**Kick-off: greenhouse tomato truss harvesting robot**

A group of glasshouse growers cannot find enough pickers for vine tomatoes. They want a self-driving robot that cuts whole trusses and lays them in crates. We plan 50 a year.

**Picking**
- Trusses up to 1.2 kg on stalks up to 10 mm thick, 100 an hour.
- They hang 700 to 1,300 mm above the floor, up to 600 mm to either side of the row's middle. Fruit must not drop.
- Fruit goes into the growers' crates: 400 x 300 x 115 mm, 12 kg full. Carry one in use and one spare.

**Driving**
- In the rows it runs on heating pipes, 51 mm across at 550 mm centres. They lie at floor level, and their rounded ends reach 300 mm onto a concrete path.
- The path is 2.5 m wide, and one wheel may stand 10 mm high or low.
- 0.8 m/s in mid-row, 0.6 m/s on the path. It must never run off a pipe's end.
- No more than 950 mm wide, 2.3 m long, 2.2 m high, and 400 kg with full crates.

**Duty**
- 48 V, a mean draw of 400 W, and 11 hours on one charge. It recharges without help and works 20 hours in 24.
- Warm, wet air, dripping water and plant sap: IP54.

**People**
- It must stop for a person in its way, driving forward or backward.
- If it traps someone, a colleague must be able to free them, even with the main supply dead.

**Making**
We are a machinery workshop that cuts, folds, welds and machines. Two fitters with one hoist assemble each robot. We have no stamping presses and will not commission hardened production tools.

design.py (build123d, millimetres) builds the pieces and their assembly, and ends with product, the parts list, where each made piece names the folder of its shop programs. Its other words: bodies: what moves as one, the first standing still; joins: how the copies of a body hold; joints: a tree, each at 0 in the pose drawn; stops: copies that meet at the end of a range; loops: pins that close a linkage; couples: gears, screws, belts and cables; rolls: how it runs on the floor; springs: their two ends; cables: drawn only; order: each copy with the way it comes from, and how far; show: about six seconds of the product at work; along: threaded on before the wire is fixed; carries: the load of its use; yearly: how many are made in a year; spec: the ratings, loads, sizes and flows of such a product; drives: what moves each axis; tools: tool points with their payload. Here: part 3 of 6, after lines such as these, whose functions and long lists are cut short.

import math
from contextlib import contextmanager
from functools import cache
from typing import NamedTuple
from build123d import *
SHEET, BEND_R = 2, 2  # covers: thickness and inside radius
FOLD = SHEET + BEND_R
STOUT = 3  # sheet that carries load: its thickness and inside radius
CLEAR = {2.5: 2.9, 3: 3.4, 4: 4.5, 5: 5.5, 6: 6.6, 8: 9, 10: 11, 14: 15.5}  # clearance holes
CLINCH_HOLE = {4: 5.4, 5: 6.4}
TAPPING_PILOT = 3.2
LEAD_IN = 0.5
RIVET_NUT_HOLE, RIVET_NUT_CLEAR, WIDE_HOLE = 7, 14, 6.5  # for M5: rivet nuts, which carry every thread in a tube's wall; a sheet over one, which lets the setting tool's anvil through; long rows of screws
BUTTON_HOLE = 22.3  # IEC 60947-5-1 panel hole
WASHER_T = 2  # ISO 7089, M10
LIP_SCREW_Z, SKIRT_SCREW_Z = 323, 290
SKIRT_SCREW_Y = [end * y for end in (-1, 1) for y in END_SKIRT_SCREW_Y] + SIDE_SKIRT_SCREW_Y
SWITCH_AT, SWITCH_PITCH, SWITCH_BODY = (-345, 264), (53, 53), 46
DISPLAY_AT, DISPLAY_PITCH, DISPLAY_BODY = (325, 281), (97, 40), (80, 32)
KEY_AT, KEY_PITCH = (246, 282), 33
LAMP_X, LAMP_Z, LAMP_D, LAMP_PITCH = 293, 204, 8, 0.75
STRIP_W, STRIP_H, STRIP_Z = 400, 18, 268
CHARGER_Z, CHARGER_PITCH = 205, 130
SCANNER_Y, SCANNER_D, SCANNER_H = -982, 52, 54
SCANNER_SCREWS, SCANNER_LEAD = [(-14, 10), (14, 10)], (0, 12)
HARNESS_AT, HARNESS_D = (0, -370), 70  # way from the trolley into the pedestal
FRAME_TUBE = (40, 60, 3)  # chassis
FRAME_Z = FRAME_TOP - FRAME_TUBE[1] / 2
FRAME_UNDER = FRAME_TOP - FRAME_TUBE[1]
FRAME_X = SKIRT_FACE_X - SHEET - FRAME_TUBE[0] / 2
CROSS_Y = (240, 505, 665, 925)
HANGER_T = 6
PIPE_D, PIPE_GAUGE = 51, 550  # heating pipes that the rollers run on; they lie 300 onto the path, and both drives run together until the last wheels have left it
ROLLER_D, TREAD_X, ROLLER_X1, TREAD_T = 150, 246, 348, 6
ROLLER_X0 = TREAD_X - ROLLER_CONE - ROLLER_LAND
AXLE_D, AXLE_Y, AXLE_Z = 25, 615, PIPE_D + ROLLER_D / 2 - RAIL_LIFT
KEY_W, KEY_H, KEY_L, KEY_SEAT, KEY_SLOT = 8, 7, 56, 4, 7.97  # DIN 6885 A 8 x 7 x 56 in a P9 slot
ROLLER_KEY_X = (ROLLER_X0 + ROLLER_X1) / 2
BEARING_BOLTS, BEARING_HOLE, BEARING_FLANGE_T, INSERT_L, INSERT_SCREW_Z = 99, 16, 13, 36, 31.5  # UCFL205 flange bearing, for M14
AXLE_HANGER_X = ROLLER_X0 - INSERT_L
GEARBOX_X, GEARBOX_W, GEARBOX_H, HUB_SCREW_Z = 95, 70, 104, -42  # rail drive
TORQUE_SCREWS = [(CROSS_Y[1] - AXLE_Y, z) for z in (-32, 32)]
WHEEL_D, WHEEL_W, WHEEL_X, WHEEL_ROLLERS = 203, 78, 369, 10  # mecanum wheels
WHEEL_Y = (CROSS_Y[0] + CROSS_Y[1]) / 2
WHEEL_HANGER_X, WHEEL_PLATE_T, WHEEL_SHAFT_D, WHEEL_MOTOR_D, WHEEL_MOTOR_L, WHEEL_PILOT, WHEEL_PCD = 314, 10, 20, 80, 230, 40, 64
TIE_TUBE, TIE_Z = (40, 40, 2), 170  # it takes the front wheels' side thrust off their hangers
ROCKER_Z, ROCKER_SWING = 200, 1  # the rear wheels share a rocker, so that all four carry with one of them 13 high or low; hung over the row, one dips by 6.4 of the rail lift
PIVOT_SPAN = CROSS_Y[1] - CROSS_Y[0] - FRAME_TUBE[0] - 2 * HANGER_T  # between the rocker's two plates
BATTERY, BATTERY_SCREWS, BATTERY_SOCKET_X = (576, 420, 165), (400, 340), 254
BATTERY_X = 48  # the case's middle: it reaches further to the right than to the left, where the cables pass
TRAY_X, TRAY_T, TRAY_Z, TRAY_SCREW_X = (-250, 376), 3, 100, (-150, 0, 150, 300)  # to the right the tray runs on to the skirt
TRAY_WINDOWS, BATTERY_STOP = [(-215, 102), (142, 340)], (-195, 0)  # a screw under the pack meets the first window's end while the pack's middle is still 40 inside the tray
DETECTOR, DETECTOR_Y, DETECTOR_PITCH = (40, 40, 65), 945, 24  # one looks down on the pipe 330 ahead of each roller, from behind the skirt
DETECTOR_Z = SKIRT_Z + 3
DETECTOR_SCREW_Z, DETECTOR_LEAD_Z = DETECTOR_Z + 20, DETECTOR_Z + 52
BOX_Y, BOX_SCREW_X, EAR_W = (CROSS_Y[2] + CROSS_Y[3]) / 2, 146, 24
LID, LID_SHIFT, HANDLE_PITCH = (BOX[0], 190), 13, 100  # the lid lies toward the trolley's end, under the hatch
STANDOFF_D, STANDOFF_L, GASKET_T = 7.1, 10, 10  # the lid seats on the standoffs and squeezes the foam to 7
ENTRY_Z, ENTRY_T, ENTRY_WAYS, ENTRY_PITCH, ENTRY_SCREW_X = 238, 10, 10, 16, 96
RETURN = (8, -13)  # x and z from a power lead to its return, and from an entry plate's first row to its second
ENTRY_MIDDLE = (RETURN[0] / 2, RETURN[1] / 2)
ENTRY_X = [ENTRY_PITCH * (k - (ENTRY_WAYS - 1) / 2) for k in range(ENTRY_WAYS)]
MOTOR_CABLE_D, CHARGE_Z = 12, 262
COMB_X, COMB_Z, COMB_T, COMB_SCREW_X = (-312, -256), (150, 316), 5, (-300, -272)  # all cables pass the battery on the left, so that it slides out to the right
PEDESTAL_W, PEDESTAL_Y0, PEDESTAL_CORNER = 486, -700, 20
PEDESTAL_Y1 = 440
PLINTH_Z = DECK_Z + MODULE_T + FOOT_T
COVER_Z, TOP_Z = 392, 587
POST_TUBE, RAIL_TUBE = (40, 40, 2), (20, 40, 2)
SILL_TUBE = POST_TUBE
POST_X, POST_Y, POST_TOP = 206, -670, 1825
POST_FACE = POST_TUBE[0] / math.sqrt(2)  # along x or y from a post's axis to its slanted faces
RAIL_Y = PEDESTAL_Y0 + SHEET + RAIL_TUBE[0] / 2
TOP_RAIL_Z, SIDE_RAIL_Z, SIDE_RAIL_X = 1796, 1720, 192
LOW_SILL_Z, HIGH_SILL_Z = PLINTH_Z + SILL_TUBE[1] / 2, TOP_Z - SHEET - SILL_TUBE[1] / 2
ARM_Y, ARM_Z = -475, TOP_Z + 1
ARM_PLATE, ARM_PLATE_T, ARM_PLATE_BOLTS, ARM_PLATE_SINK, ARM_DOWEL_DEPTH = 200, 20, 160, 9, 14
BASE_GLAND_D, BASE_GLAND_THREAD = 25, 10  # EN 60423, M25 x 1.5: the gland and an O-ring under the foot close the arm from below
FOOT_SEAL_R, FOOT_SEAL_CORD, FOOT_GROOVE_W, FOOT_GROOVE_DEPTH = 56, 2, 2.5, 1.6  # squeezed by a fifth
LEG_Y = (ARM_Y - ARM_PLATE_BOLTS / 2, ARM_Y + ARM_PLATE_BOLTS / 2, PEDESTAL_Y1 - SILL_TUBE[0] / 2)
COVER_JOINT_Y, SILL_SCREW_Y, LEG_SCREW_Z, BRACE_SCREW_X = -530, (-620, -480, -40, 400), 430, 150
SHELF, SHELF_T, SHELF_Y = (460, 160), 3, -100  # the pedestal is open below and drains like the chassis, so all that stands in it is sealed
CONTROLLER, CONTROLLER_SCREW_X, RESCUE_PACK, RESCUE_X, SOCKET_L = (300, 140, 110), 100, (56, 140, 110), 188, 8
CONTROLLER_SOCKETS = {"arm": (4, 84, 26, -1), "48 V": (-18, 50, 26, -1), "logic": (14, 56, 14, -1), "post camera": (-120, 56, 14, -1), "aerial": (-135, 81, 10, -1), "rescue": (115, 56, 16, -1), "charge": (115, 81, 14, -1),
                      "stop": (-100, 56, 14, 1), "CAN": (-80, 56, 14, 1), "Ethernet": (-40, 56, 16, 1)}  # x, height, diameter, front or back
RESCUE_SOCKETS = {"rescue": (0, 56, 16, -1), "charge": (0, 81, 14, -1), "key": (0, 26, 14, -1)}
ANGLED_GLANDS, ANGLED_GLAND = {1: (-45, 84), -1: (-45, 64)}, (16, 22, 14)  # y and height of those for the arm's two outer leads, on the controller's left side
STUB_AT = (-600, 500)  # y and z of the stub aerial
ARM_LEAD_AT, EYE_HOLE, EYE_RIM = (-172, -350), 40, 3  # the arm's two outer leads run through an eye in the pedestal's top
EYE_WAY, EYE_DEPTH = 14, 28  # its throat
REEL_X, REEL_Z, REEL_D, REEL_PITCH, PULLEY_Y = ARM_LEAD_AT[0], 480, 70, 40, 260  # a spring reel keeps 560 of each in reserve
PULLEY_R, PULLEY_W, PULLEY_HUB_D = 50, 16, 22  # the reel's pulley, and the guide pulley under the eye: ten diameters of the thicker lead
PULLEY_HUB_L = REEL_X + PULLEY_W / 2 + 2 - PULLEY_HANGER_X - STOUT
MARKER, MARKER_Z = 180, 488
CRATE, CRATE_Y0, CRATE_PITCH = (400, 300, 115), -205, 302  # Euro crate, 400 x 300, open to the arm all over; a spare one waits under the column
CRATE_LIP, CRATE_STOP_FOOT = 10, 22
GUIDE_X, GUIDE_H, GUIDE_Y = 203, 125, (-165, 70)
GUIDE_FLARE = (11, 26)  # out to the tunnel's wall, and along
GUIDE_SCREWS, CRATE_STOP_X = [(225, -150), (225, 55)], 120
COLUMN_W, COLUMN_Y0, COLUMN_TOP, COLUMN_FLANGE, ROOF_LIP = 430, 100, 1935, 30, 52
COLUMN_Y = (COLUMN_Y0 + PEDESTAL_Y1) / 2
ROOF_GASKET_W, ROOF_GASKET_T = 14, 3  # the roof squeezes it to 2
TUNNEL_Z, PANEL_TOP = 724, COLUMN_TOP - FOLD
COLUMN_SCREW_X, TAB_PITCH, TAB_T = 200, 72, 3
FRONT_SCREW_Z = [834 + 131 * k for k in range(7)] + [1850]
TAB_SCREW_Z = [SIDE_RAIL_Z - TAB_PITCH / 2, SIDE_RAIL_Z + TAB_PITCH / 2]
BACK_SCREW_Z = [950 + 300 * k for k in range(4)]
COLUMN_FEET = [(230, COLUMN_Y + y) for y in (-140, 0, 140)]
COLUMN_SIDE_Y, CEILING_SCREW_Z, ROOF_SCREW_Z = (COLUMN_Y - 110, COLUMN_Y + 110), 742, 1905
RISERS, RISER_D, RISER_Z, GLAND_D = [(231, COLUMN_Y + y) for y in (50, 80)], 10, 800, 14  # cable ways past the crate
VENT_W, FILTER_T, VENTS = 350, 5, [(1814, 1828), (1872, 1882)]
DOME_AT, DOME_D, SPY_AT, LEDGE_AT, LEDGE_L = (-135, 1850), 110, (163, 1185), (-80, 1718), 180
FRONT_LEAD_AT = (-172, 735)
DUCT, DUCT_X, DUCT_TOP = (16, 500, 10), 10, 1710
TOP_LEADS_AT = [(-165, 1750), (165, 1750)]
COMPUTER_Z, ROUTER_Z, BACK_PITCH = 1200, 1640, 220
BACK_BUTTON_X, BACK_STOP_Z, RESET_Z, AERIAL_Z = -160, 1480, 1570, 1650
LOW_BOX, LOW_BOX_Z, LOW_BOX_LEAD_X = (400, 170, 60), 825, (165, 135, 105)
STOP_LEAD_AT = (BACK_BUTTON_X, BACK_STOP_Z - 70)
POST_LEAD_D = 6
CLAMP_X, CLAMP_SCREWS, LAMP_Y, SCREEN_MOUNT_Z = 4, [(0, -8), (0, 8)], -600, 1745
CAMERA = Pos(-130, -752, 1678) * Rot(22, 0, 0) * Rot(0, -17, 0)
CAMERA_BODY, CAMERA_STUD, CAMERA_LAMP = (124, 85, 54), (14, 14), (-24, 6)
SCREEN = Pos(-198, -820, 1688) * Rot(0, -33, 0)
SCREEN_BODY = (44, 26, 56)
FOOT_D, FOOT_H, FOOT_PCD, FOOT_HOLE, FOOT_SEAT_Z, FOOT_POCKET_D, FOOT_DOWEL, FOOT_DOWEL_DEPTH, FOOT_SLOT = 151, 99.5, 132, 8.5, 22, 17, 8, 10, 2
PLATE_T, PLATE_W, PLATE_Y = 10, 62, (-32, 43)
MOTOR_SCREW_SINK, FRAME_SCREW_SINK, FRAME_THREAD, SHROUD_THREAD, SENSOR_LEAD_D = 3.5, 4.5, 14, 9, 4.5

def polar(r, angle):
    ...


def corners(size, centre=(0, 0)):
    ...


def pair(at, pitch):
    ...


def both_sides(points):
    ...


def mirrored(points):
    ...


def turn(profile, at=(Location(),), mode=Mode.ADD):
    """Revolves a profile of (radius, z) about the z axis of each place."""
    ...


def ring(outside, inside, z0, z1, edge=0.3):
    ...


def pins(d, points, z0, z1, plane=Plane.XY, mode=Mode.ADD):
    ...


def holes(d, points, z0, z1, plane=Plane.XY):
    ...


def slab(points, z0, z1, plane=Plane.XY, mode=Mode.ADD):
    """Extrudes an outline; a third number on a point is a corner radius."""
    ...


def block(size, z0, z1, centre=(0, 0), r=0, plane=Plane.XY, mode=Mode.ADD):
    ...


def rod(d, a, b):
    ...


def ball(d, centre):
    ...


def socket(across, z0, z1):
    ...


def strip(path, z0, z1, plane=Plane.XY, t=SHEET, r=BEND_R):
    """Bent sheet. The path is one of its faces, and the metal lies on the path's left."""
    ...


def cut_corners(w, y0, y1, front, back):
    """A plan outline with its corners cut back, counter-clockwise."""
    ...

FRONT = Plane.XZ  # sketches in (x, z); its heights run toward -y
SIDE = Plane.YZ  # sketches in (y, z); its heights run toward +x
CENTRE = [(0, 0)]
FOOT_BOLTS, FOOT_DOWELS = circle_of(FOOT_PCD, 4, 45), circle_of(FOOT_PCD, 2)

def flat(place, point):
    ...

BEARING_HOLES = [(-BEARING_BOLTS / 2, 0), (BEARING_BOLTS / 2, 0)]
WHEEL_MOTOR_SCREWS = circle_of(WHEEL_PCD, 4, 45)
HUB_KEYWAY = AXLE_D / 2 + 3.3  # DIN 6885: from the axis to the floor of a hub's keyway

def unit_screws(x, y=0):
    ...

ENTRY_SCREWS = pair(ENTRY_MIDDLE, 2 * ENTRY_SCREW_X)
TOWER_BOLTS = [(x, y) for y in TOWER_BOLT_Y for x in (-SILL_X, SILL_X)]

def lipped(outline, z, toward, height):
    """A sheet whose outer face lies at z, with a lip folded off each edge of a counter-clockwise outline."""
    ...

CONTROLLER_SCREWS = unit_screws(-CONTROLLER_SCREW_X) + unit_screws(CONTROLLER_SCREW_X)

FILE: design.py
@cache
def make_shelf():
    with BuildPart() as shelf:
        block(SHELF, 0, SHELF_T, r=3)
        holes(CLEAR[4], CONTROLLER_SCREWS + unit_screws(RESCUE_X), 0, SHELF_T)
    return shelf.part


CRATE_STOP_Y = (CRATE_Y0 - 1 - CRATE_STOP_FOOT, LEG_Y[2])
TOP_RIVET_NUTS = both_sides([*GUIDE_SCREWS, *COLUMN_FEET, (CRATE_STOP_X, CRATE_STOP_Y[1])])


@cache
def make_pedestal_top():
    gap = SHEET + 0.3
    with BuildPart() as top:
        slab(cut_corners(PEDESTAL_W - 2 * gap, PEDESTAL_Y0 + gap, PEDESTAL_Y1, PEDESTAL_CORNER - 0.5, 0), 0, SHEET)
        for side in (-1, 1):  # notches for the posts, open toward the corners
            block((POST_TUBE[0] + 0.4, 2 * POST_TUBE[0]), 0, SHEET, (0, -POST_TUBE[0] / 2 + 0.2), plane=Plane(Pos(side * POST_X, POST_Y) * Rot(0, 0, side * 45)), mode=Mode.SUBTRACT)
        block((ARM_PLATE + 2, ARM_PLATE + 2), 0, SHEET, (0, ARM_Y), 6, mode=Mode.SUBTRACT)
        holes(RIVET_NUT_CLEAR, TOP_RIVET_NUTS, 0, SHEET)
        holes(RISER_D, both_sides(RISERS), 0, SHEET)
        holes(EYE_HOLE, [ARM_LEAD_AT], 0, SHEET)
        holes(CLINCH_HOLE[5], both_sides([(CRATE_STOP_X, CRATE_STOP_Y[0])]), 0, SHEET)
    return top.part


ARM_PLATE_HOLES = corners((ARM_PLATE_BOLTS, ARM_PLATE_BOLTS))


def arm_plate_outline():
    a, b, c, d = corners((ARM_PLATE, ARM_PLATE))
    return [(*p, 6) for p in (a, c, d, b)]


@cache
def make_arm_plate():
    with BuildPart() as plate:
        slab(arm_plate_outline(), -ARM_PLATE_T, 0)
        holes(BASE_GLAND_D, CENTRE, -ARM_PLATE_T, 0)
        with BuildSketch():
            Circle(FOOT_SEAL_R + FOOT_GROOVE_W / 2)
            Circle(FOOT_SEAL_R - FOOT_GROOVE_W / 2, mode=Mode.SUBTRACT)
        extrude(amount=-FOOT_GROOVE_DEPTH, mode=Mode.SUBTRACT)
        holes(CLEAR[8], ARM_PLATE_HOLES, -ARM_PLATE_T, 0)
        holes(15, ARM_PLATE_HOLES, -ARM_PLATE_SINK, 0)
        holes(8, FOOT_BOLTS, -ARM_PLATE_T, 0)
        holes(FOOT_DOWEL, FOOT_DOWELS, -ARM_DOWEL_DEPTH, 0)
    return plate.part


# ---------------------------------------------------------------- tower: covers and column
def cover_screws(front):
    points = [(y, HIGH_SILL_Z) for y in SILL_SCREW_Y] + [(y, LEG_SCREW_Z) for y in LEG_Y]
    return [p for p in points if (p[0] < COVER_JOINT_Y) == front]


BACK_COVER_SCREWS = [(x, z) for x in (-BRACE_SCREW_X, BRACE_SCREW_X) for z in (LOW_SILL_Z, HIGH_SILL_Z)]
REEL_SCREWS = [(-REEL_X, REEL_Z + side * REEL_PITCH / 2) for side in (-1, 1)]  # seen from behind


@cache
def make_front_cover():
    x, y, corner = PEDESTAL_W / 2, PEDESTAL_Y0, PEDESTAL_CORNER
    with BuildPart() as cover:
        strip([(-x, COVER_JOINT_Y), (-x, y + corner), (corner - x, y), (x - corner, y), (x, y + corner), (x, COVER_JOINT_Y)], COVER_Z, TOP_Z)
        holes(CLEAR[5], cover_screws(True), -x, x, SIDE)
        holes(LAMP_D + 0.4, [STUB_AT], -x, 0, SIDE)
    return cover.part


@cache
def make_side_cover():
    y0, y1 = COVER_JOINT_Y + 1, PEDESTAL_Y1 + SHEET
    with BuildPart() as cover:
        block((y1 - y0, TOP_Z - COVER_Z), 0, SHEET, ((y0 + y1) / 2, (TOP_Z + COVER_Z) / 2), 1.5)
        holes(CLEAR[5], cover_screws(False), 0, SHEET)
    return cover.part


@cache
def make_back_cover():
    with BuildPart() as cover:
        block((PEDESTAL_W - 2 * SHEET - 1, TOP_Z - PLINTH_Z), 0, SHEET, (0, (TOP_Z + PLINTH_Z) / 2), 1.5)
        holes(CLEAR[5], BACK_COVER_SCREWS, 0, SHEET)
        holes(CLEAR[4], REEL_SCREWS, 0, SHEET)
    return cover.part


@cache
def make_marker():
    """Black sheet of 6 x 6 cells."""
    cell, web = MARKER / 6, 0.8
    with BuildPart() as marker:
        block((MARKER, MARKER), 0, 1)
        block((cell - 2 * web, 2 * cell - web), 0, 1, (1.5 * cell, cell + web / 2), mode=Mode.SUBTRACT)
        block((cell - 2 * web, cell - 2 * web), 0, 1, (-1.5 * cell, -0.5 * cell), mode=Mode.SUBTRACT)
        block((cell - 2 * web, 2 * cell - 2 * web), 0, 1, (0.5 * cell, -cell), mode=Mode.SUBTRACT)
        block((3 * cell - 2 * web, cell - 2 * web), 0, 1, (0.5 * cell, -1.5 * cell), mode=Mode.SUBTRACT)
    return marker.part


@cache
def make_crate_guide():
    half, (x, y) = (GUIDE_Y[1] - GUIDE_Y[0]) / 2, (GUIDE_SCREWS[0][0], (GUIDE_SCREWS[1][1] - GUIDE_SCREWS[0][1]) / 2)
    knee, mouth = (GUIDE_X, half + STOUT), (GUIDE_X + GUIDE_FLARE[0], half + STOUT + GUIDE_FLARE[1])
    with BuildPart() as guide:
        strip([(GUIDE_X, GUIDE_H), (GUIDE_X, 0), (x + 12, 0)], -half, half, FRONT, STOUT, STOUT)
        strip([mouth, knee, (knee[0], -knee[1]), (mouth[0], -mouth[1])], 3 * STOUT, GUIDE_H, t=STOUT, r=STOUT)
        holes(CLEAR[5], [(x, -y), (x, y)], 0, STOUT)
    return guide.part


@cache
def make_crate_stop():
    with BuildPart() as stop:
        strip([(-10, 0), (CRATE_STOP_FOOT, 0), (CRATE_STOP_FOOT, CRATE_LIP)], -GUIDE_X + 3, GUIDE_X - 3, SIDE)
        holes(CLEAR[5], pair((0, 0), 2 * CRATE_STOP_X), 0, SHEET)
    return stop.part


@cache
def make_column_side(side):
    x, y0, y1 = COLUMN_W / 2, COLUMN_Y0, PEDESTAL_Y1
    with BuildPart() as panel:
        strip([(x - COLUMN_FLANGE, y0), (x, y0), (x, y1), (x - COLUMN_FLANGE, y1)], TUNNEL_Z, PANEL_TOP, t=STOUT, r=STOUT)
        strip([(x - STOUT, TUNNEL_Z), (x - STOUT, TOP_Z), (PEDESTAL_W / 2 - 3, TOP_Z)], -y1 + 2 * STOUT + 1, -y0 - 2 * STOUT - 1, FRONT, STOUT, STOUT)
        holes(4.8, [(COLUMN_SCREW_X, z) for z in FRONT_SCREW_Z + TAB_SCREW_Z], -y0 - STOUT, -y0, FRONT)
        holes(CLINCH_HOLE[4], [(COLUMN_SCREW_X, z) for z in BACK_SCREW_Z], -y1, -y1 + STOUT, FRONT)
        holes(4.8, [(y, CEILING_SCREW_Z) for y in COLUMN_SIDE_Y], x - STOUT, x, SIDE)
        holes(TAPPING_PILOT, [(y, ROOF_SCREW_Z) for y in COLUMN_SIDE_Y], x - STOUT, x, SIDE)
        holes(GLAND_D, [(y, RISER_Z) for _, y in RISERS], x - STOUT, x, SIDE)
        holes(CLEAR[5], COLUMN_FEET, TOP_Z, TOP_Z + STOUT)
        holes(RISER_D, RISERS, TOP_Z, TOP_Z + STOUT)
        if side < 0:
            mirror(about=Plane.YZ, mode=Mode.REPLACE)
    return panel.part


DOME_SCREWS, SPY_SCREWS, LEDGE_SCREWS = pair((DOME_AT[0], DOME_AT[1] + 5), 80), pair(SPY_AT, 28), pair(LEDGE_AT, LEDGE_L - 20)


@cache
def make_column_front():
    with BuildPart() as panel:
        block((COLUMN_W - 4 * STOUT - 1, PANEL_TOP - TUNNEL_Z), 0, SHEET, (0, (PANEL_TOP + TUNNEL_Z) / 2), 2)
        holes(TAPPING_PILOT, both_sides([(COLUMN_SCREW_X, z) for z in FRONT_SCREW_Z + TAB_SCREW_Z]), 0, SHEET)
        for z0, z1 in VENTS:
            block((VENT_W, z1 - z0), 0, SHEET, (0, (z0 + z1) / 2), 3, mode=Mode.SUBTRACT)
        holes(CLEAR[4], DOME_SCREWS + SPY_SCREWS + LEDGE_SCREWS, 0, SHEET)
        holes(8, [DOME_AT, LEDGE_AT, FRONT_LEAD_AT], 0, SHEET)
        holes(GLAND_D, TOP_LEADS_AT, 0, SHEET)
    return panel.part


@cache
def make_vent_filter():
    with BuildPart() as mat:
        block((VENT_W + 16, 22), 0, FILTER_T, r=2)
    return mat.part


BACK_SCREWS = [(0, z + k * BACK_PITCH / 2) for z in (COMPUTER_Z, ROUTER_Z) for k in (-1, 1)]
LOW_BOX_SCREWS, LOW_BOX_LEADS = pair((0, LOW_BOX_Z), 300), [(x, LOW_BOX_Z + 150) for x in LOW_BOX_LEAD_X]


@cache
def make_column_back():
    with BuildPart() as panel:
        block((COLUMN_W - 2 * FOLD, PANEL_TOP - TUNNEL_Z), 0, SHEET, (0, (PANEL_TOP + TUNNEL_Z) / 2), 2)
        holes(CLEAR[4], both_sides([(COLUMN_SCREW_X, z) for z in BACK_SCREW_Z]) + BACK_SCREWS + LOW_BOX_SCREWS, 0, SHEET)
        holes(BUTTON_HOLE, [(BACK_BUTTON_X, z) for z in (BACK_STOP_Z, RESET_Z, AERIAL_Z)], 0, SHEET)
        holes(8, [*LOW_BOX_LEADS, STOP_LEAD_AT], 0, SHEET)
        holes(20, [(0, LOW_BOX_Z)], 0, SHEET)  # for a gland in the low box's back
    return panel.part


@cache
def make_tunnel_ceiling():
    """Its tongues close up to the front panel, the sides' flanges and the back."""
    x, gap = COLUMN_W / 2 - STOUT, 0.3
    wide, narrow, front, back = x - FOLD - 2, COLUMN_W / 2 - COLUMN_FLANGE - gap, COLUMN_Y0 + STOUT + SHEET + gap, PEDESTAL_Y1 - gap
    right = [(wide, front), (wide, back - STOUT), (narrow, back - STOUT), (narrow, back)]
    with BuildPart() as ceiling:
        strip([(-x, TUNNEL_Z + 30), (-x, TUNNEL_Z), (x, TUNNEL_Z), (x, TUNNEL_Z + 30)], -PEDESTAL_Y1 + 8, -COLUMN_Y0 - 8, FRONT)
        slab(right + mirrored(right[::-1]), TUNNEL_Z, TUNNEL_Z + SHEET)
        holes(TAPPING_PILOT, [(y, CEILING_SCREW_Z) for y in COLUMN_SIDE_Y], -x, x, SIDE)
    return ceiling.part


@cache
def make_roof_gasket():
    size, middle = (COLUMN_W - 2, PEDESTAL_Y1 - COLUMN_Y0 + 1), (0, COLUMN_Y + 1)
    with BuildPart() as gasket:
        block(size, 0, ROOF_GASKET_T, middle, 3)
        block([v - 2 * ROOF_GASKET_W for v in size], 0, ROOF_GASKET_T, middle, 3, mode=Mode.SUBTRACT)
    return gasket.part


@cache
def make_column_roof():
    x, y0, y1 = COLUMN_W / 2 + SHEET, COLUMN_Y0 - SHEET - 0.3, PEDESTAL_Y1 + 2 * SHEET + 0.3  # its lips lap all four panels
    with BuildPart() as roof:
        lipped([(-x, y0), (x, y0), (x, y1), (-x, y1)], COLUMN_TOP, -1, ROOF_LIP)
        holes(4.8, [(y, ROOF_SCREW_Z) for y in COLUMN_SIDE_Y], -x, x, SIDE)
    return roof.part


# ---------------------------------------------------------------- standard parts
KEY_SIZE = {2.5: 2, 3: 2.5, 4: 3, 5: 4, 6: 5, 8: 6, 10: 8}
CAP_HEAD = {2.5: 4.5, 3: 5.5, 4: 7, 5: 8.5, 6: 10, 8: 13, 10: 16}
BUTTON_HEAD = {2.5: 4.7, 3: 5.7, 4: 7.6, 5: 9.5, 6: 10.5}
NUT_FLATS, NUT_H = {8: 13, 10: 16, 14: 21}, {8: 6.8, 14: 12.8}


def shank(d, length):
    return [(0, -length), (d / 2, -length, min(0.12 * d, 0.6))]


def hexagon(across, z0, z1):
    with BuildSketch(Plane.XY.offset(z0)) as flats:
        RegularPolygon(across / 2, 6, major_radius=False)
    extrude(flats.sketch, z1 - z0)


@cache
def make_cap_screw(d, length):
    with BuildPart() as screw:
        turn([*shank(d, length), (d / 2, 0), (CAP_HEAD[d] / 2, 0), (CAP_HEAD[d] / 2, d, d / 10), (0, d)])
        socket(KEY_SIZE[d], 0.45 * d, d)
    return screw.part


@cache
def make_button_screw(d, length):
    r, h = BUTTON_HEAD[d] / 2, 0.55 * d
    with BuildPart() as screw:
        turn([*shank(d, length), (d / 2, 0), (r, 0), (r, 0.15 * h), (0.9 * r, 0.4 * h), (0.4 * r, h), (0, h)])
        socket(0.6 * d, 0.3 * h, h)
    return screw.part


@cache
def make_countersunk_screw(d, length):
    with BuildPart() as screw:
        turn([*shank(d, length), (d / 2, -0.62 * d), (1.12 * d, 0), (0, 0)])
        socket(0.6 * d, -0.44 * d, 0)
    return screw.part


@cache
def make_hexagon_bolt(d, length):
    with BuildPart() as bolt:
        turn([*shank(d, length), (d / 2, 0), (0, 0)])
        hexagon(NUT_FLATS[d], 0, 0.64 * d)
    return bolt.part


@cache
def make_tapping_screw(d, length):
    with BuildPart() as screw:
        turn([(0, -length), (0.4, -length), (d / 2, 3.4 - length), (d / 2, 0), (4, 0), (4, 2), (2.6, 3.5), (0, 3.5)])
        block((4, 1), 2, 3.5, mode=Mode.SUBTRACT)
        block((1, 4), 2, 3.5, mode=Mode.SUBTRACT)
    return screw.part


@cache
def make_lock_nut(d):
    with BuildPart() as nut:
        hexagon(NUT_FLATS[d], 0, NUT_H[d])
        pins(0.9 * NUT_FLATS[d], CENTRE, NUT_H[d], NUT_H[d] + 0.3 * d)
        holes(d, CENTRE, 0, 2 * d)
    return nut.part


@cache
def make_clinch_nut(d):
    with BuildPart() as nut:
        turn([(d / 2, -0.9), (CLINCH_HOLE[d] / 2, -0.9), (CLINCH_HOLE[d] / 2, 0), (2.35 + 0.4 * d, 0), (2.35 + 0.4 * d, 2), (d / 2, 2)])
    return nut.part


@cache
def make_standoff(d, length):
    with BuildPart() as standoff:
        pins(STANDOFF_D, CENTRE, 0, length)
        holes(d, CENTRE, 0, length)
    return standoff.part


@cache
def make_washer():
    with BuildPart() as washer:
        ring(20, 10.5, 0, WASHER_T)
    return washer.part


@cache
def make_spacer_washer():
    """It fills the sheet's hole over a rivet nut, so that the screw clamps its piece against the nut."""
    with BuildPart() as washer:
        ring(10, 5.3, 0, SHEET, 0.1)
    return washer.part


@cache
def make_rivet_nut():
    with BuildPart() as nut:
        ring(RIVET_NUT_HOLE, 5, -11, 0)
    return nut.part


@cache
def make_set_screw(d, length):
    with BuildPart() as screw:
        turn([*shank(d, length), (d / 2, 0), (0, 0)])
        socket(d / 2, -0.39 * d, 0)
    return screw.part


GROMMETS = {"Large grommet": (GLAND_D, 11, 5), "Small grommet": (8, 5.2, 5), "Harness grommet": (HARNESS_D, 64, 8),
            "Sill grommet": (RISER_D, 7, SILL_TUBE[1] + SHEET + STOUT + 3), "Tool grommet": (SENSOR_LEAD_D, 3.1, PLATE_T)}


@cache
def make_grommet(hole, way, length):
    """Rubber, a little thicker than its hole. Its flange lies on z = 0; the lip that snaps behind the wall is left off"""
    with BuildPart() as grommet:
        turn([(way / 2, -length), (hole / 2 + 0.1, -length, 0.3), (hole / 2 + 0.1, 0), (hole / 2 + 1.5, 0), (hole / 2 + 1.5, 1.5, 0.5), (way / 2, 1.5)])
    return grommet.part

@cache
def make_dowel(d, length):
    with BuildPart() as dowel:
        turn([(0, 0), (d / 2, 0, d / 10), (d / 2, length, d / 10), (0, length)])
    return dowel.part


@cache
def make_end_washer():
    with BuildPart() as washer:
        ring(40, 8.4, 0, 3)
    return washer.part


@cache
def make_wave_washer():
    with BuildPart() as washer:
        ring(12, 6.4, 0, 0.5, 0.05)
    return washer.part


@cache
def make_key():
    with BuildPart() as key:
        with BuildSketch(SIDE):
            SlotOverall(KEY_L, KEY_W, rotation=90)
        extrude(amount=KEY_H)
    return key.part


TIED_R = 2.8  # room under a tie for each of the arm's two outer leads


@cache
def make_cable_tie(d, square=False, leads=()):
    """Round a tube, and round the leads (x, y, radius) that lie on it."""
    with BuildPart() as tie:
        for more, mode in ((3, Mode.ADD), (0, Mode.SUBTRACT)):
            with BuildSketch():
                RectangleRounded(d + more, d + more, 4 + more / 2) if square else Circle((d + more) / 2)
                for x, y, r in leads:
                    with Locations((x, y)):
                        Circle(r + more / 2)
                if leads:
                    make_hull()
            extrude(amount=4 if square else 2.4, both=True, mode=mode)
        block((5, 7), -3, 3, (d / 2 + 3, 0), 1)
    return tie.part


def arm_leads(d):
    return tuple((-d / 2 - TIED_R, side * TIED_R, TIED_R) for side in (-1, 1))


POST_LEAD_OUT = POST_FACE - 2 * POST_TUBE[2] * (math.sqrt(2) - 1) + POST_LEAD_D / 2 + 0.3  # from a post's axis to a lead on its edge
POST_LEAD = ((*polar(POST_LEAD_OUT, 45), POST_LEAD_D / 2 + 0.3),)


# ---------------------------------------------------------------- bought units of the trolley
@cache
def make_flange_bearing():
    with BuildPart() as housing:
        with BuildSketch():
            Circle(34)
            with Locations(*BEARING_HOLES):
                Circle(15.5)
            make_hull()
        extrude(amount=BEARING_FLANGE_T)
        pins(64, CENTRE, 0, 27)
        holes(34.2, CENTRE, 0, 27)
        holes(BEARING_HOLE, BEARING_HOLES, 0, BEARING_FLANGE_T)
    return housing.part


@cache
def make_bearing_insert():
    with BuildPart() as insert:
        ring(34, AXLE_D, 1, INSERT_L)
        holes(6, [(0, INSERT_SCREW_Z)], 0, AXLE_D, SIDE)
    return insert.part


def release_lever(x, z):
    """A brake's hand release, which stays lifted until it is pushed back."""
    rod(6, (x - 10, 0, z), (x + 30, 0, z))
    ball(14, (x + 30, 0, z))


@cache
def make_rail_gearmotor():
    y, half = TORQUE_SCREWS[0][0], GEARBOX_W / 2
    with BuildPart() as drive:
        block((214, GEARBOX_H), -half, half, (-55, 0), 12)
        turn([(0, -half), (45, -half), (45, -half - 105), (39, -half - 105), (39, -half - 160, 3), (0, -half - 160)], [Pos(y, 0)])  # motor, brake and encoder
        release_lever(y + 39, -half - 125)
        holes(40.2, CENTRE, -half, half)
        holes(8, TORQUE_SCREWS, half - 18, half)
    return drive.part


@cache
def make_rail_gear_hub():
    with BuildPart() as hub:
        ring(40, AXLE_D, HUB_SCREW_Z - 6, GEARBOX_W / 2 + 2)
        holes(6, [(0, HUB_SCREW_Z)], 0, AXLE_D, SIDE)
        block((KEY_W, HUB_KEYWAY), -GEARBOX_W, GEARBOX_W, (0, HUB_KEYWAY / 2), mode=Mode.SUBTRACT)
    return hub.part


WHEEL_SEAT = WHEEL_X - WHEEL_W / 2 - WHEEL_HANGER_X  # from the gearmotor's face to the wheel's hub


@cache
def make_wheel_gearmotor():
    r = WHEEL_MOTOR_D / 2
    with BuildPart() as drive:
        turn([(0, -WHEEL_MOTOR_L), (r - 6, -WHEEL_MOTOR_L, 3), (r - 6, -175), (r - 2, -175), (r - 2, -85), (r, -85), (r, 0, 1), (WHEEL_PILOT / 2, 0), (WHEEL_PILOT / 2, 5, 1), (15.1, 5), (15.1, -40), (0, -40)])
        release_lever(r - 6, -185)
        holes(6, WHEEL_MOTOR_SCREWS, -14, 0)
    return drive.part


@cache
def make_wheel_shaft():
    end = WHEEL_SEAT + WHEEL_W - 7
    with BuildPart() as shaft:
        turn([(0, -39.9), (15, -39.9), (15, WHEEL_SEAT), (WHEEL_SHAFT_D / 2, WHEEL_SEAT), (WHEEL_SHAFT_D / 2, end, 1), (4, end), (4, end - 24), (0, end - 24)])
        block((6, 6), WHEEL_SEAT + 8, end - 8, (WHEEL_SHAFT_D / 2 - 0.5, 0))  # its key
    return shaft.part


@cache
def make_mecanum_wheel(hand):
    pitch_r, half = WHEEL_D / 2 - 16, WHEEL_W / 2
    with BuildPart(mode=Mode.PRIVATE) as roller:
        with BuildSketch(Plane.XZ):
            with BuildLine():
                ThreePointArc((11.3, -39), (16, 0), (11.3, 39))
                Polyline((11.3, 39), (4, 39), (4, 49), (0, 49), (0, -49), (4, -49), (4, -39), (11.3, -39))
            make_face()
        revolve(axis=Axis.Z)
    with BuildPart() as wheel:
        turn([(10, -half), (96, -half), (96, 4 - half), (28, 4 - half), (28, half - 4), (96, half - 4), (96, half), (22, half), (22, half - 6), (10, half - 6)])
        block((12.8, 6), -half, half, (6.4, 0), mode=Mode.SUBTRACT)
        add([Rot(0, 0, 360 * k / WHEEL_ROLLERS - 90) * Pos(pitch_r, 0, 0) * Rot(hand * 45, 0, 0) * roller.part for k in range(WHEEL_ROLLERS)])
    return wheel.part


@cache
def make_battery():
    with BuildPart() as battery:
        block(BATTERY[:2], 0, BATTERY[2], (BATTERY_X, 0), 8)
        block((50, 40), -BATTERY_SOCKET_X, BATTERY_X - BATTERY[0] / 2, (0, ENTRY_Z - TRAY_Z - TRAY_T), 4, SIDE)  # socket
        block((80, 180), BATTERY[2] / 2 - 8, BATTERY[2] / 2 + 8, (BATTERY_X + BATTERY[0] / 2 + 15, 0), 20)  # handle
        block((38, 148), 0, BATTERY[2], (BATTERY_X + BATTERY[0] / 2 + 20, 0), 8, mode=Mode.SUBTRACT)
        holes(8, [*corners(BATTERY_SCREWS), BATTERY_STOP], 0, 18)
    return battery.part


@cache
def make_unit(w, d, h, fins=0, screws=tuple(unit_screws(0))):
    """A cased electrical unit with a row of terminals on top, and threads in its base.."""
    with BuildPart() as unit:
        block((w, d), 0, h - 8, r=3)
        block((w / 2, d - 16), h - 8, h, r=1)
        for k in range(fins):
            block((12, 4), 10, h - 8, (w / 2, d * ((k + 1) / (fins + 1) - 0.5)), mode=Mode.SUBTRACT)
        holes(4, screws, 0, 10)
    return unit.part


def entry_way(way):
    """x and z of a way in an entry plate; the halves are its second row."""
    low = way % 1 > 0
    return ENTRY_X[int(way)] + low * RETURN[0], ENTRY_Z + low * RETURN[1]


@cache
def make_cable_entry():
    """Its frame parts, so that cables go in with their plugs on. Each way holds a slit grommet that seals on its cable or stays shut"""
    with BuildPart() as entry:
        block((2 * ENTRY_SCREW_X + 16, 46), 0, ENTRY_T, ENTRY_MIDDLE, 6)
        holes(MOTOR_CABLE_D + 0.5, [(x, 0) for x in ENTRY_X], 0, ENTRY_T)
        holes(9.5, [(x + RETURN[0], RETURN[1]) for x in ENTRY_X], 0, ENTRY_T)
        holes(CLEAR[4], ENTRY_SCREWS, 0, ENTRY_T)
    return entry.part


@cache
def make_lid_handle():
    """Drawn folded flat."""
    with BuildPart() as handle:
        block((HANDLE_PITCH - 12, 50), 2, 8, (0, 19), 8)
        block((HANDLE_PITCH - 24, 50), 2, 8, (0, 13), 4, mode=Mode.SUBTRACT)
        for at in pair((0, 0), HANDLE_PITCH):
            block((16, 16), 0, 9, at, 3)
        holes(4, pair((0, 0), HANDLE_PITCH), 0, 8)
    return handle.part


def button_neck(depth):
    """The M22 neck and the contact block of a panel device; the panel's face is z = 0."""
    return [(0, -depth), (10, -depth), (10, -14), (11, -14), (11, 0)]


@cache
def make_stop_body():
    with BuildPart() as body:
        turn([*button_neck(42), (13, 0), (13, 13, 1), (6, 13), (6, 4), (0, 4)])
    return body.part


@cache
def make_stop_head():
    with BuildPart() as head:
        turn([(0, 4), (6, 4), (6, 13), (14.5, 13, 1), (14.5, 27), (17, 29), (17, 34, 1.5), (0, 35)])
    return head.part


@cache
def make_stop_plate():
    with BuildPart() as plate:
        ring(54, BUTTON_HOLE, 0, 1, 0.1)
    return plate.part


@cache
def make_button_nut():
    with BuildPart() as nut:
        hexagon(27, 0, 5)
        holes(22, CENTRE, 0, 5)
    return nut.part


@cache
def make_key_switch():
    with BuildPart() as switch:
        turn([*button_neck(36), (21, 0), (21, 4, 0.5), (12, 4), (12, 12, 1), (0, 12)])
        block((3, 20), 12, 30, r=1)
        holes(CLEAR[4], pair((0, 0), KEY_PITCH), 0, 4)
    return switch.part


@cache
def make_reset_button():
    with BuildPart() as button:
        turn([*button_neck(36), (16, 0), (16, 8, 2), (11, 8), (11, 10, 1), (0, 10)])
    return button.part


@cache
def make_aerial():
    with BuildPart() as aerial:
        turn([*button_neck(16), (14, 0), (14, 40, 4), (0, 40)])
        turn([(0, 0), (9, 0), (13, 60), (13, 170), (6, 240, 2), (0, 240)], [Pos(0, 0, 26) * Rot(90, 0, 0)])
    return aerial.part


@cache
def make_main_switch():
    with BuildPart() as switch:
        block((64, 64), 0, 4, r=5)
        turn([(0, -44), (SWITCH_BODY / 2, -44, 2), (SWITCH_BODY / 2, 0), (26, 0), (24, 14, 2), (0, 14)])
        block((10, 44), 14, 28, r=4, plane=Plane(Rot(0, 0, -15)))
        holes(CLEAR[4], corners(SWITCH_PITCH), 0, 4)
    return switch.part


@cache
def make_battery_display():
    with BuildPart() as display:
        block((107, 52), 0, 4, r=4)
        block(DISPLAY_BODY, -22, 0, r=1)
        block((66, 28), 3, 4, r=1, mode=Mode.SUBTRACT)
        holes(CLEAR[4], corners(DISPLAY_PITCH), 0, 4)
    return display.part


@cache
def make_pilot_lamp():
    with BuildPart() as lamp:
        turn([(0, -18), (LAMP_D / 2, -18, LEAD_IN), (LAMP_D / 2, 0), (5, 0), (5, 3, 1.5), (0, 3)])
    return lamp.part


@cache
def make_lamp_nut():
    with BuildPart() as nut:
        hexagon(NUT_FLATS[LAMP_D], 0, 4)
        holes(LAMP_D, CENTRE, 0, 4)
    return nut.part


@cache
def make_light_strip():
    with BuildPart() as light:
        block((STRIP_W, STRIP_H), 0, 4, r=1)
    return light.part


@cache
def make_charge_contacts():
    with BuildPart() as contacts:
        block((CHARGER_PITCH + 24, 50), 0, 14, r=5)
        for x in (-30, 30):
            block((44, 30), 14, 17, (x, 0), 3)
        holes(5, pair((0, 0), CHARGER_PITCH), 0, 12)
    return contacts.part


@cache
def make_scanner():
    r = SCANNER_D / 2
    with BuildPart() as scanner:
        pins(SCANNER_D, CENTRE, 0, SCANNER_H)
        fillet(scanner.edges().sort_by(Axis.Z)[-1], r - 5)
        rod(7, (r - 4, 0, 8), (r + 7, 0, 8))
        holes(3, SCANNER_SCREWS, 0, 8)
    return scanner.part


@cache
def make_pipe_detector():
    """It lies on its hanger at z = 0, with its screws on the x axis, and senses toward -y."""
    w, d, h = DETECTOR
    with BuildPart() as detector:
        block((w, h), 0, d, (0, DETECTOR_Z - DETECTOR_SCREW_Z + h / 2), 4)
        holes(4, pair((0, 0), DETECTOR_PITCH), 0, 10)
    return detector.part


# ---------------------------------------------------------------- bought units of the tower
@cache
def make_crate():
    (w, d, h), wall, rib = CRATE, 3, 9
    with BuildPart() as crate:
        block((w - 2 * rib, d - 2 * rib), 0, h, r=6)
        for z0, z1 in ((0, 12), (h - 24, h - 20), (h - 5, h)):
            block((w, d), z0, z1, r=12)
        for x in (-180, -122, 122, 180):
            block((4, d - 1), 0, h, (x, 0))
        for y in (-130, 0, 130):
            block((w - 1, 4), 0, h, (0, y))
        block((w - 2 * rib - 2 * wall, d - 2 * rib - 2 * wall), wall, h, r=4, mode=Mode.SUBTRACT)
        block((110, 26), -d, d, (0, h - 45), 12, FRONT, Mode.SUBTRACT)  # hand holes
    return crate.part


def sealed_case(size, sockets, screws):
    """A die-cast case with a gasketed, ribbed lid, sealed sockets, and blind threads in its base."""
    w, d, h = size
    block((w, d), 0, h - 10, r=6)
    block((w - 2, d - 2), h - 10, h - 9, r=5)  # gasket
    block((w, d), h - 9, h, r=6)
    for k in range(-4, 5):
        block((w - 24, 6), h - 4, h, (0, 12 * k), mode=Mode.SUBTRACT)
    for x, z, across, face in sockets.values():
        rod(across, (x, face * d / 2, z), (x, face * (d / 2 + SOCKET_L), z))
    holes(4, screws, 0, 10)


@cache
def make_arm_controller():
    with BuildPart() as controller:
        sealed_case(CONTROLLER, CONTROLLER_SOCKETS, CONTROLLER_SCREWS)
        for y, z in ANGLED_GLANDS.values():
            rod(10, (-CONTROLLER[0] / 2, y - 3, z), (REEL_X, y - 3, z))
            block(ANGLED_GLAND[:2], z - ANGLED_GLAND[2] / 2, z + ANGLED_GLAND[2] / 2, (REEL_X, y), 2)
    return controller.part


@cache
def make_rescue_pack():
    with BuildPart() as pack:
        sealed_case(RESCUE_PACK, RESCUE_SOCKETS, unit_screws(0))
    return pack.part


@cache
def make_base_gland():
    """Its slit rubber insert closes on the arm's three cores when the nut is drawn up. Drawn as one piece"""
    with BuildPart() as gland:
        turn([*shank(BASE_GLAND_D, BASE_GLAND_THREAD), (BASE_GLAND_D / 2, 22), (8, 26), (0, 26)])
        hexagon(30, 0, 5)
        hexagon(30, 10, 21)
        for core in CORES:
            holes((CAN_D if core == "CAN" else HEAVY_CORE) + 0.2, [in_bundle(core, HEAVY_CORE)], -BASE_GLAND_THREAD, 26)
    return gland.part


@cache
def make_foot_seal():
    with BuildPart() as seal:
        Torus(FOOT_SEAL_R, FOOT_SEAL_CORD / 2)
    return seal.part


@cache
def make_cable_eye():
    """Nylon. Its trumpet has the pulleys' radius, whichever way the arm draws the leads. Its fingers press outward in the sheet's hole"""
    throat, seat, rim = EYE_WAY / 2, EYE_HOLE / 2, EYE_HOLE / 2 + 3
    mouth = throat + PULLEY_R - math.sqrt(PULLEY_R**2 - (EYE_DEPTH + EYE_RIM) ** 2)
    with BuildPart() as eye:
        with BuildSketch(Plane.XZ):
            with BuildLine():
                RadiusArc((throat, -EYE_DEPTH), (mouth, EYE_RIM), PULLEY_R)
                Polyline((mouth, EYE_RIM), (rim, EYE_RIM), (rim, 0), (seat, 0), (seat, -6), (throat + 4, -EYE_DEPTH - 2), (throat + 1, -EYE_DEPTH - 2), (throat, -EYE_DEPTH))
            make_face()
        revolve(axis=Axis.Z)
    return eye.part


@cache
def make_pulley_hub():
    """The guide pulley's sleeve, with the inner rings of its bearings."""
    with BuildPart() as hub:
        ring(PULLEY_HUB_D, 8.2, 0, PULLEY_HUB_L)
    return hub.part


@cache
def make_pulley_sheave():
    bore, root, rim, half, groove = PULLEY_HUB_D / 2 + 0.1, PULLEY_R - TIED_R, PULLEY_R + 6, PULLEY_W / 2, 2 * TIED_R
    with BuildPart() as sheave:
        turn([(bore, -half), (rim, -half), (rim, 1 - half), (root, -groove), (root, groove), (rim, half - 1), (rim, half), (bore, half)])
    return sheave.part


@cache
def make_lead_reel():
    """Reel, cord and pulley; the cord runs along z. They are drawn as one"""
    reach, sheave = PEDESTAL_Y1 - PULLEY_Y, make_pulley_sheave()
    with BuildPart() as reel:
        block((30, REEL_PITCH + 16), 0, REEL_D / 2, r=4)
        pins(REEL_D, [(0, REEL_D / 2 + 2)], -15, 15, SIDE)
        pins(2, CENTRE, REEL_D, reach - PULLEY_R - 8)
        block((PULLEY_W + 4, 10), reach - PULLEY_R - 14, reach + 5)  # fork
        block((PULLEY_W, 10), reach - PULLEY_R - 9, reach + 5, mode=Mode.SUBTRACT)
        add(Pos(0, 0, reach) * Rot(0, 90, 0) * sheave)
        pins(PULLEY_HUB_D + 1, [(0, reach)], -PULLEY_W / 2, PULLEY_W / 2, SIDE)
        holes(4, [(0, z - REEL_Z) for _, z in REEL_SCREWS], 0, 10)
    return reel.part


@cache
def make_stub_aerial():
    with BuildPart() as aerial:
        turn([(0, -12), (LAMP_D / 2, -12, LEAD_IN), (LAMP_D / 2, 0), (7, 0), (7, 18), (3, 75, 1), (0, 75)])
    return aerial.part


@cache
def make_cable_duct():
    w, length, h = DUCT
    with BuildPart() as duct:
        block((w, h), -length / 2, length / 2, (0, h / 2), 1, FRONT)
        block((w - 2, h - 2), -length / 2, length / 2, (0, h / 2), plane=FRONT, mode=Mode.SUBTRACT)
    return duct.part


@cache
def make_plug():
    with BuildPart() as plug:
        turn([(0, -7), (6.2, -7, LEAD_IN), (6.2, 0), (9.5, 0), (9.5, 3, 2), (0, 3.5)])
    return plug.part


def from_stud(point):
    """A point of the camera as the articulated arm's clamp sees it."""
    return (CAMERA * Pos(*point)).position - Vector(CLAMP_X, RAIL_Y - RAIL_TUBE[0] / 2, TOP_RAIL_Z)


KNUCKLE, CLAMP_BALL = (0, -22, -146), (0, -18, -52)


@cache
def make_camera_arm():
    x, stud = CAMERA_BODY[0] / 2, CAMERA_STUD
    with BuildPart() as arm:
        block((20, 66), 0, 10, (0, -17), 4, FRONT)
        holes(CLEAR[5], CLAMP_SCREWS, 0, 10, FRONT)
        ball(22, CLAMP_BALL)
        rod(16, CLAMP_BALL, (0, -19, -78))
        rod(10, CLAMP_BALL, KNUCKLE)
        pins(22, [KNUCKLE[1:]], -14, 14, SIDE)
        pins(10, [KNUCKLE[1:]], 14, 22, SIDE)
        block((12, 34), -KNUCKLE[1] - 6, -KNUCKLE[1] + 6, (26, KNUCKLE[2] + 7), 5, FRONT)  # wing knob
        rod(10, KNUCKLE, from_stud((x + 16, *stud)))
        ball(20, from_stud((x + 16, *stud)))
        rod(14, from_stud((x, *stud)), from_stud((x + 12, *stud)))
        rod(6, from_stud((x - 8, *stud)), from_stud((x + 1, *stud)))
    return arm.part


@cache
def make_tower_camera():
    w, d, h = CAMERA_BODY
    with BuildPart() as camera:
        block((w, d), -h / 2, h / 2, r=10)
        block((34, d - 10), -h / 2 - 18, -h / 2, (w / 2 - 17, 0), 12)
        turn([(0, -h / 2), (33, -h / 2), (33, -45), (35, -47), (35, -105), (38, -108), (38, -124, 2), (31, -124), (31, -119), (0, -117)], [Pos(-4, 0)])
        block((80, 56), h / 2 - 1, h / 2, (-10, 0), 2, mode=Mode.SUBTRACT)
        holes(6, [CAMERA_STUD], w / 2 - 10, w / 2, SIDE)
        holes(5, [CAMERA_LAMP], w / 2 - 10, w / 2, SIDE)
    return camera.part


@cache
def make_spot_lamp():
    with BuildPart() as lamp:
        turn([(0, -8), (2.5, -8, LEAD_IN), (2.5, 0), (8, 0), (12, 8), (12, 20, 1), (0, 22)])
    return lamp.part


SCREEN_FOOT = Pos(-POST_X, POST_Y, SCREEN_MOUNT_Z) * Rot(0, 0, -45) * Pos(0, -POST_TUBE[0] / 2, 0)


@cache
def make_screen_mount():
    seen = SCREEN_FOOT.inverse() * SCREEN
    elbow, x = (seen * Pos(-SCREEN_BODY[0] / 2 - 9, 0, 44)).position, -SCREEN_BODY[0] / 2
    with BuildPart() as mount:
        block((24, 46), 0, 8, (0, -10), 4, FRONT)
        holes(CLEAR[5], CENTRE, 0, 8, FRONT)
        rod(10, (0, -7, -22), (0, -24, -22))
        ball(14, (0, -24, -22))
        rod(10, (0, -24, -22), elbow)
        ball(20, elbow)
        block((18, 96), x - 8, x, (0, -2), 4, Plane(seen * Location(SIDE)))
        holes(CLEAR[4], CENTRE, x - 8, x, Plane(seen * Location(SIDE)))
        rod(8, elbow, (seen * Pos(30, 0, 38)).position)
        rod(14, (seen * Pos(28, 0, 38)).position, (seen * Pos(44, 0, 36)).position)
    return mount.part


@cache
def make_screen_camera():
    w, d, h = SCREEN_BODY
    with BuildPart() as camera:
        block((w, h), -d / 2, d / 2, r=4, plane=FRONT)
        block((w - 7, h - 8), d / 2 - 1, d / 2, r=2, plane=FRONT, mode=Mode.SUBTRACT)
        pins(20, [(0, 10)], -d / 2 - 5, -d / 2, FRONT)
        holes(4, CENTRE, -w / 2, -w / 2 + 10, SIDE)
    return camera.part


@cache
def make_dome_base():
    with BuildPart() as base:
        block((96, 50), 0, 6, r=8)
        turn([(0, 6), (DOME_D / 2, 6), (DOME_D / 2, 26), (DOME_D / 2 - 5, 36), (42, 42), (36, 42), (36, 36), (0, 36)])
        holes(4, [(x - DOME_AT[0], z - DOME_AT[1]) for x, z in DOME_SCREWS], 0, 10)
    return base.part


@cache
def make_dome():
    with BuildPart() as dome:
        pins(72, CENTRE, 36, 78)
        fillet(dome.edges().sort_by(Axis.Z)[-1], 32)
    return dome.part


@cache
def make_column_camera():
    with BuildPart() as camera:
        block((44, 48), 0, 36, r=4)
        pins(24, CENTRE, 36, 46)
        pins(20, [(10, 18)], -36, -22, SIDE)
        holes(4, pair((0, 0), 28), 0, 10)
    return camera.part


@cache
def make_work_light():
    with BuildPart() as light:
        block((LEDGE_L, 12), 0, 14, r=2)
        holes(4, pair((0, 0), LEDGE_L - 20), 0, 10)
    return light.part


@cache
def make_low_box():
    w, h, depth = LOW_BOX
    lid_screws = [(i * (w / 2 - 12), j * (h / 2 - 12)) for i in (-1, -0.5, 0, 0.5, 1) for j in (-1, 1)]
    with BuildPart() as box:
        block((w, h), 0, depth - 4, r=5)
        block((w - 2, h - 2), depth - 4, depth - 3, r=4)  # the lid's seam
        block((w, h), depth - 3, depth, r=5)
        holes(9, lid_screws, depth - 2, depth)
        pins(7, lid_screws, depth - 2, depth - 0.3)
        pins(16, [(x, depth / 2) for x in (*LOW_BOX_LEAD_X, STOP_LEAD_AT[0])], h / 2, h / 2 + 20, FRONT)  # glands
        holes(4, pair((0, 0), 300), 0, 10)
    return box.part


# ---------------------------------------------------------------- where each copy goes, and in what order
places, bodies, joins, order, joints, stops, springs, drives, couples = {}, {"frame": []}, [], [], [], [], [], [], []
open_groups = [order]
UP, DOWN = (0, 0, 1), (0, 0, -1)
OVER = Rot(180, 0, 0)
FRAME = "frame"


def spot(place, point=(0, 0, 0)):
    return [round(v, 4) for v in (place * Pos(*point)).position]


def heading(place, way=UP):
    return [round(v, 6) for v in (place * Pos(*way)).position - place.position]


def facing(origin, z_dir, x_dir):
    return Location(Plane(origin, x_dir=x_dir, z_dir=z_dir))


def put(piece, place, body=FRAME):
    places.setdefault(piece, []).append(place)
    name = f"{piece}-{len(places[piece])}"
    bodies.setdefault(body, []).append(name)
    return name


def step(names, place, way=UP, travel=80, **more):
    open_groups[-1].append({"put": list(names), "from": heading(place, way), "travel": travel, **more})


def fit(piece, place, body=FRAME, way=UP, travel=80, **joined):
    """Places a copy, which comes from a way in its own frame; the keywords name its joins."""
    name = put(piece, place, body)
    step([name], place, way, travel)
    for how, others in joined.items():
        joins.extend([name, other, how] for other in ([others] if isinstance(others, str) else others))
    return name


def fasten(piece, place, points=CENTRE, z=0, body=FRAME, travel=None, **joined):
    """Screws or nuts at points of a plane, all from its +z."""
    names = [put(piece, place * Pos(*point, z), body) for point in points]
    step(names, place, UP, travel or 45)
    joins.extend([name, other, how] for how, other in joined.items() for name in names)
    return names


@contextmanager
def group(name, place, way=UP, travel=150):
    """What is built aside, and then put on as one."""
    open_groups.append([])
    yield
    steps = open_groups.pop()
    open_groups[-1].append({"group": name, "steps": steps})
    step(["@" + name], place, way, travel)


def hinge(name, on, moves, place, **more):
    joints.append({"name": name, "type": "hinge", "on": on, "moves": moves, "at": spot(place), "axis": heading(place), **more})


HERE = Location()
TO_FRONT, TO_BACK = Location(FRONT), facing((0, 0, 0), (0, 1, 0), (-1, 0, 0))  # z toward -y and +y, y up


def outward(side):
    """z toward that side of the robot, y up; x runs along +y on the right and -y on the left."""
    return facing((0, 0, 0), (side, 0, 0), (0, side, 0))


def on_side(side, points):
    return [(side * y, z) for y, z in points]


# ---- chassis
PIVOT_SEATS = [Pos(0, WHEEL_Y - PIVOT_SPAN / 2, ROCKER_Z) * TO_BACK, Pos(0, WHEEL_Y + PIVOT_SPAN / 2, ROCKER_Z) * TO_FRONT]
LEAD_COMBS = {y: Pos(0, y + side * FRAME_TUBE[0] / 2, 0) * look for y, side, look in zip(CROSS_Y[1:], (-1, 1, -1), (TO_FRONT, TO_BACK, TO_FRONT))}  # the rear cross tubes' drilled sides


def comb_screws(face):
    return [flat(face.inverse(), (x, face.position.Y, FRAME_Z)) for x in COMB_SCREW_X]


def beside_axle(side, x, end):
    """For a plate that stands along the robot: its middle plane, with x toward that end and y up."""
    return Pos(side * x, end * AXLE_Y, AXLE_Z) * outward(end)


def weld_chassis():
    cross = {}
    longs = [put("Long tube", Pos(side * FRAME_X, 0, FRAME_Z) * Rot(0, 0, side * 90)) for side in (-1, 1)]
    step(longs, HERE)
    for end in (-1, 1):
        for y, piece, holes_inward in zip(CROSS_Y, ("Bolt tube", "Bolt tube", "Box tube", "Box tube"), (True, True, False, True)):
            cross[end * y] = fit(piece, Pos(0, end * y, FRAME_Z) * Rot(0, 0, 0 if (end > 0) == holes_inward else 180), weld=longs)
    for x, y in TOWER_BOLTS:
        fit("Frame sleeve", Pos(x, y, FRAME_Z), weld=cross[y])
    for end in (-1, 1):
        for side in (-1, 1):
            fit("Axle hanger", beside_axle(side, AXLE_HANGER_X - HANGER_T / 2, end) * Pos(0, 0, -HANGER_T / 2), way=(0, -1, 0), weld=[cross[end * y] for y in CROSS_Y[1:3]])
            fit("Detector hanger", beside_axle(side, (PIPE_GAUGE - DETECTOR[1] - STOUT) / 2, end) * Pos(0, 0, -STOUT / 2), way=(0, -1, 0), weld=cross[end * CROSS_Y[3]])
    hangers = [fit("Wheel hanger", wheel_plate(side, -1), way=(0, -1, 0), weld=[cross[-y] for y in CROSS_Y[:2]]) for side in (-1, 1)]
    fit("Wheel tie", Pos(0, -WHEEL_Y, TIE_Z), way=DOWN, travel=160, weld=hangers)
    for seat, y in zip(PIVOT_SEATS, CROSS_Y):
        fit("Pivot plate", seat * Pos(0, 0, -HANGER_T), weld=cross[y])
    fit("Torque plate", GEARBOX * Pos(0, 0, GEARBOX_W / 2), way=(0, -1, 0), weld=cross[CROSS_Y[1]])
    for side, look, long_tube in zip((-1, 1), (TO_BACK, TO_FRONT), longs):
        fasten("Rivet nut", outward(side), [(y, SKIRT_SCREW_Z) for y in SKIRT_SCREW_Y], FRAME_X + FRAME_TUBE[0] / 2, crimp=long_tube)
        fasten("Rivet nut", look, [(side * x, FRAME_Z) for x in TRAY_SCREW_X + COMB_SCREW_X], FRAME_TUBE[0] / 2 - CROSS_Y[0], crimp=cross[side * CROSS_Y[0]])
        for y in CROSS_Y[2:]:
            fasten("Rivet nut", Pos(0, side * y, FRAME_UNDER) * OVER, pair((0, 0), 2 * BOX_SCREW_X), crimp=cross[side * y])
    for y, face in LEAD_COMBS.items():
        fasten("Rivet nut", face, comb_screws(face), crimp=cross[y])
    return cross


def wheel_plate(side, end):
    return Pos(side * (WHEEL_HANGER_X + WHEEL_PLATE_T / 2), end * WHEEL_Y, WHEEL_D / 2) * outward(end) * Pos(0, 0, -WHEEL_PLATE_T / 2)


def slide_bearing_on(seat, body, way):
    step([put("Flange bearing", seat), put("Bearing insert", seat, body)], seat, way, 160)
    fit("Set screw M6x6", seat * set_screw_at(INSERT_SCREW_Z), body, travel=10)


def bolt_bearing(seat):
    fasten("Hexagon bolt M14x40", seat, BEARING_HOLES, BEARING_FLANGE_T)
    fasten("Lock nut M14", seat * OVER, BEARING_HOLES, HANGER_T, travel=22)


def fit_rocker(stop_tube):
    pivot = Pos(0, WHEEL_Y, ROCKER_Z)
    with group("rocker set", HERE, DOWN, 220):
        beam = fit("Rocker beam", pivot, "rocker")
        fit("Rocker shaft", pivot * TO_BACK, "rocker", travel=140, weld=beam)
        for side in (-1, 1):
            cheek = fit("Rocker cheek", wheel_plate(side, 1), "rocker", (0, 0, side), weld=beam)
            stops.append({"joint": "rocker", "at": -side * ROCKER_SWING, "between": [cheek, stop_tube]})
        for seat in PIVOT_SEATS:
            slide_bearing_on(seat, "rocker", DOWN)
    for seat in PIVOT_SEATS:
        bolt_bearing(seat)
    hinge("rocker", FRAME, "rocker", pivot * TO_BACK, range=[-ROCKER_SWING, ROCKER_SWING], holds_by="load")


GEARBOX = Pos(GEARBOX_X, AXLE_Y, AXLE_Z) * outward(1)


def set_screw_at(z):
    """A set screw whose tip bears on an axle."""
    return Pos(AXLE_D / 2 + 6, 0, z) * Rot(0, 90, 0)


def fit_axle(body, end):
    driven = end > 0
    axis = {side: facing((0, end * AXLE_Y, AXLE_Z), (side, 0, 0), UP) for side in (-1, 1)}
    seats = {side: Pos(side * AXLE_HANGER_X, end * AXLE_Y, AXLE_Z) * outward(side) for side in (-1, 1)}
    with group(body + " set", HERE, DOWN):
        axle = fit("Driven axle" if driven else "Idle axle", axis[1], body)
        if driven:
            fit("Key", axis[1] * Pos(AXLE_D / 2 - KEY_SEAT, 0, GEARBOX_X), body, (1, 0, 0), press=axle)
            drive = [put("Rail gearmotor", GEARBOX), put("Rail gear hub", GEARBOX, body)]
            step(drive, GEARBOX, UP, 320)
            fit("Set screw M6x6", GEARBOX * set_screw_at(HUB_SCREW_Z), body, travel=10)
            drives.append({"joint": body, "by": drive, "rated": 28, "peak": 80, "speed": 765, "brake": True})
        for seat in seats.values():
            slide_bearing_on(seat, body, UP)
    if driven:
        fasten("Cap screw M8x20", GEARBOX, TORQUE_SCREWS, GEARBOX_W / 2 + HANGER_T, travel=25)
    for seat in seats.values():
        bolt_bearing(seat)
    for side in (-1, 1):
        fit("Key", axis[side] * Pos(AXLE_D / 2 - KEY_SEAT, 0, ROLLER_KEY_X), body, (1, 0, 0), 20, press=axle)
        roller = axis[side] * Pos(0, 0, ROLLER_X0)
        with group(f"{body} roller {side}", roller):
            core = fit("Rail roller", roller, body)
            fit("Roller tread", roller, body, travel=110, overmould=core)
        fit("End washer", axis[side] * Pos(0, 0, ROLLER_X1), body)
        fasten("Cap screw M8x20", axis[side], z=ROLLER_X1 + 3, body=body)
        hanger = Pos(side * (PIPE_GAUGE - DETECTOR[1]) / 2, end * DETECTOR_Y, DETECTOR_SCREW_Z) * outward(side)
        fit("Pipe detector", hanger)
        fasten("Button screw M4x10", hanger * OVER, pair((0, 0), DETECTOR_PITCH), STOUT, travel=15)
    hinge(body, FRAME, body, axis[-1])


WHEELS = {f"{a} {b} wheel": (side, end) for end, a in ((-1, "front"), (1, "rear")) for side, b in ((-1, "left"), (1, "right"))}
tyres = []
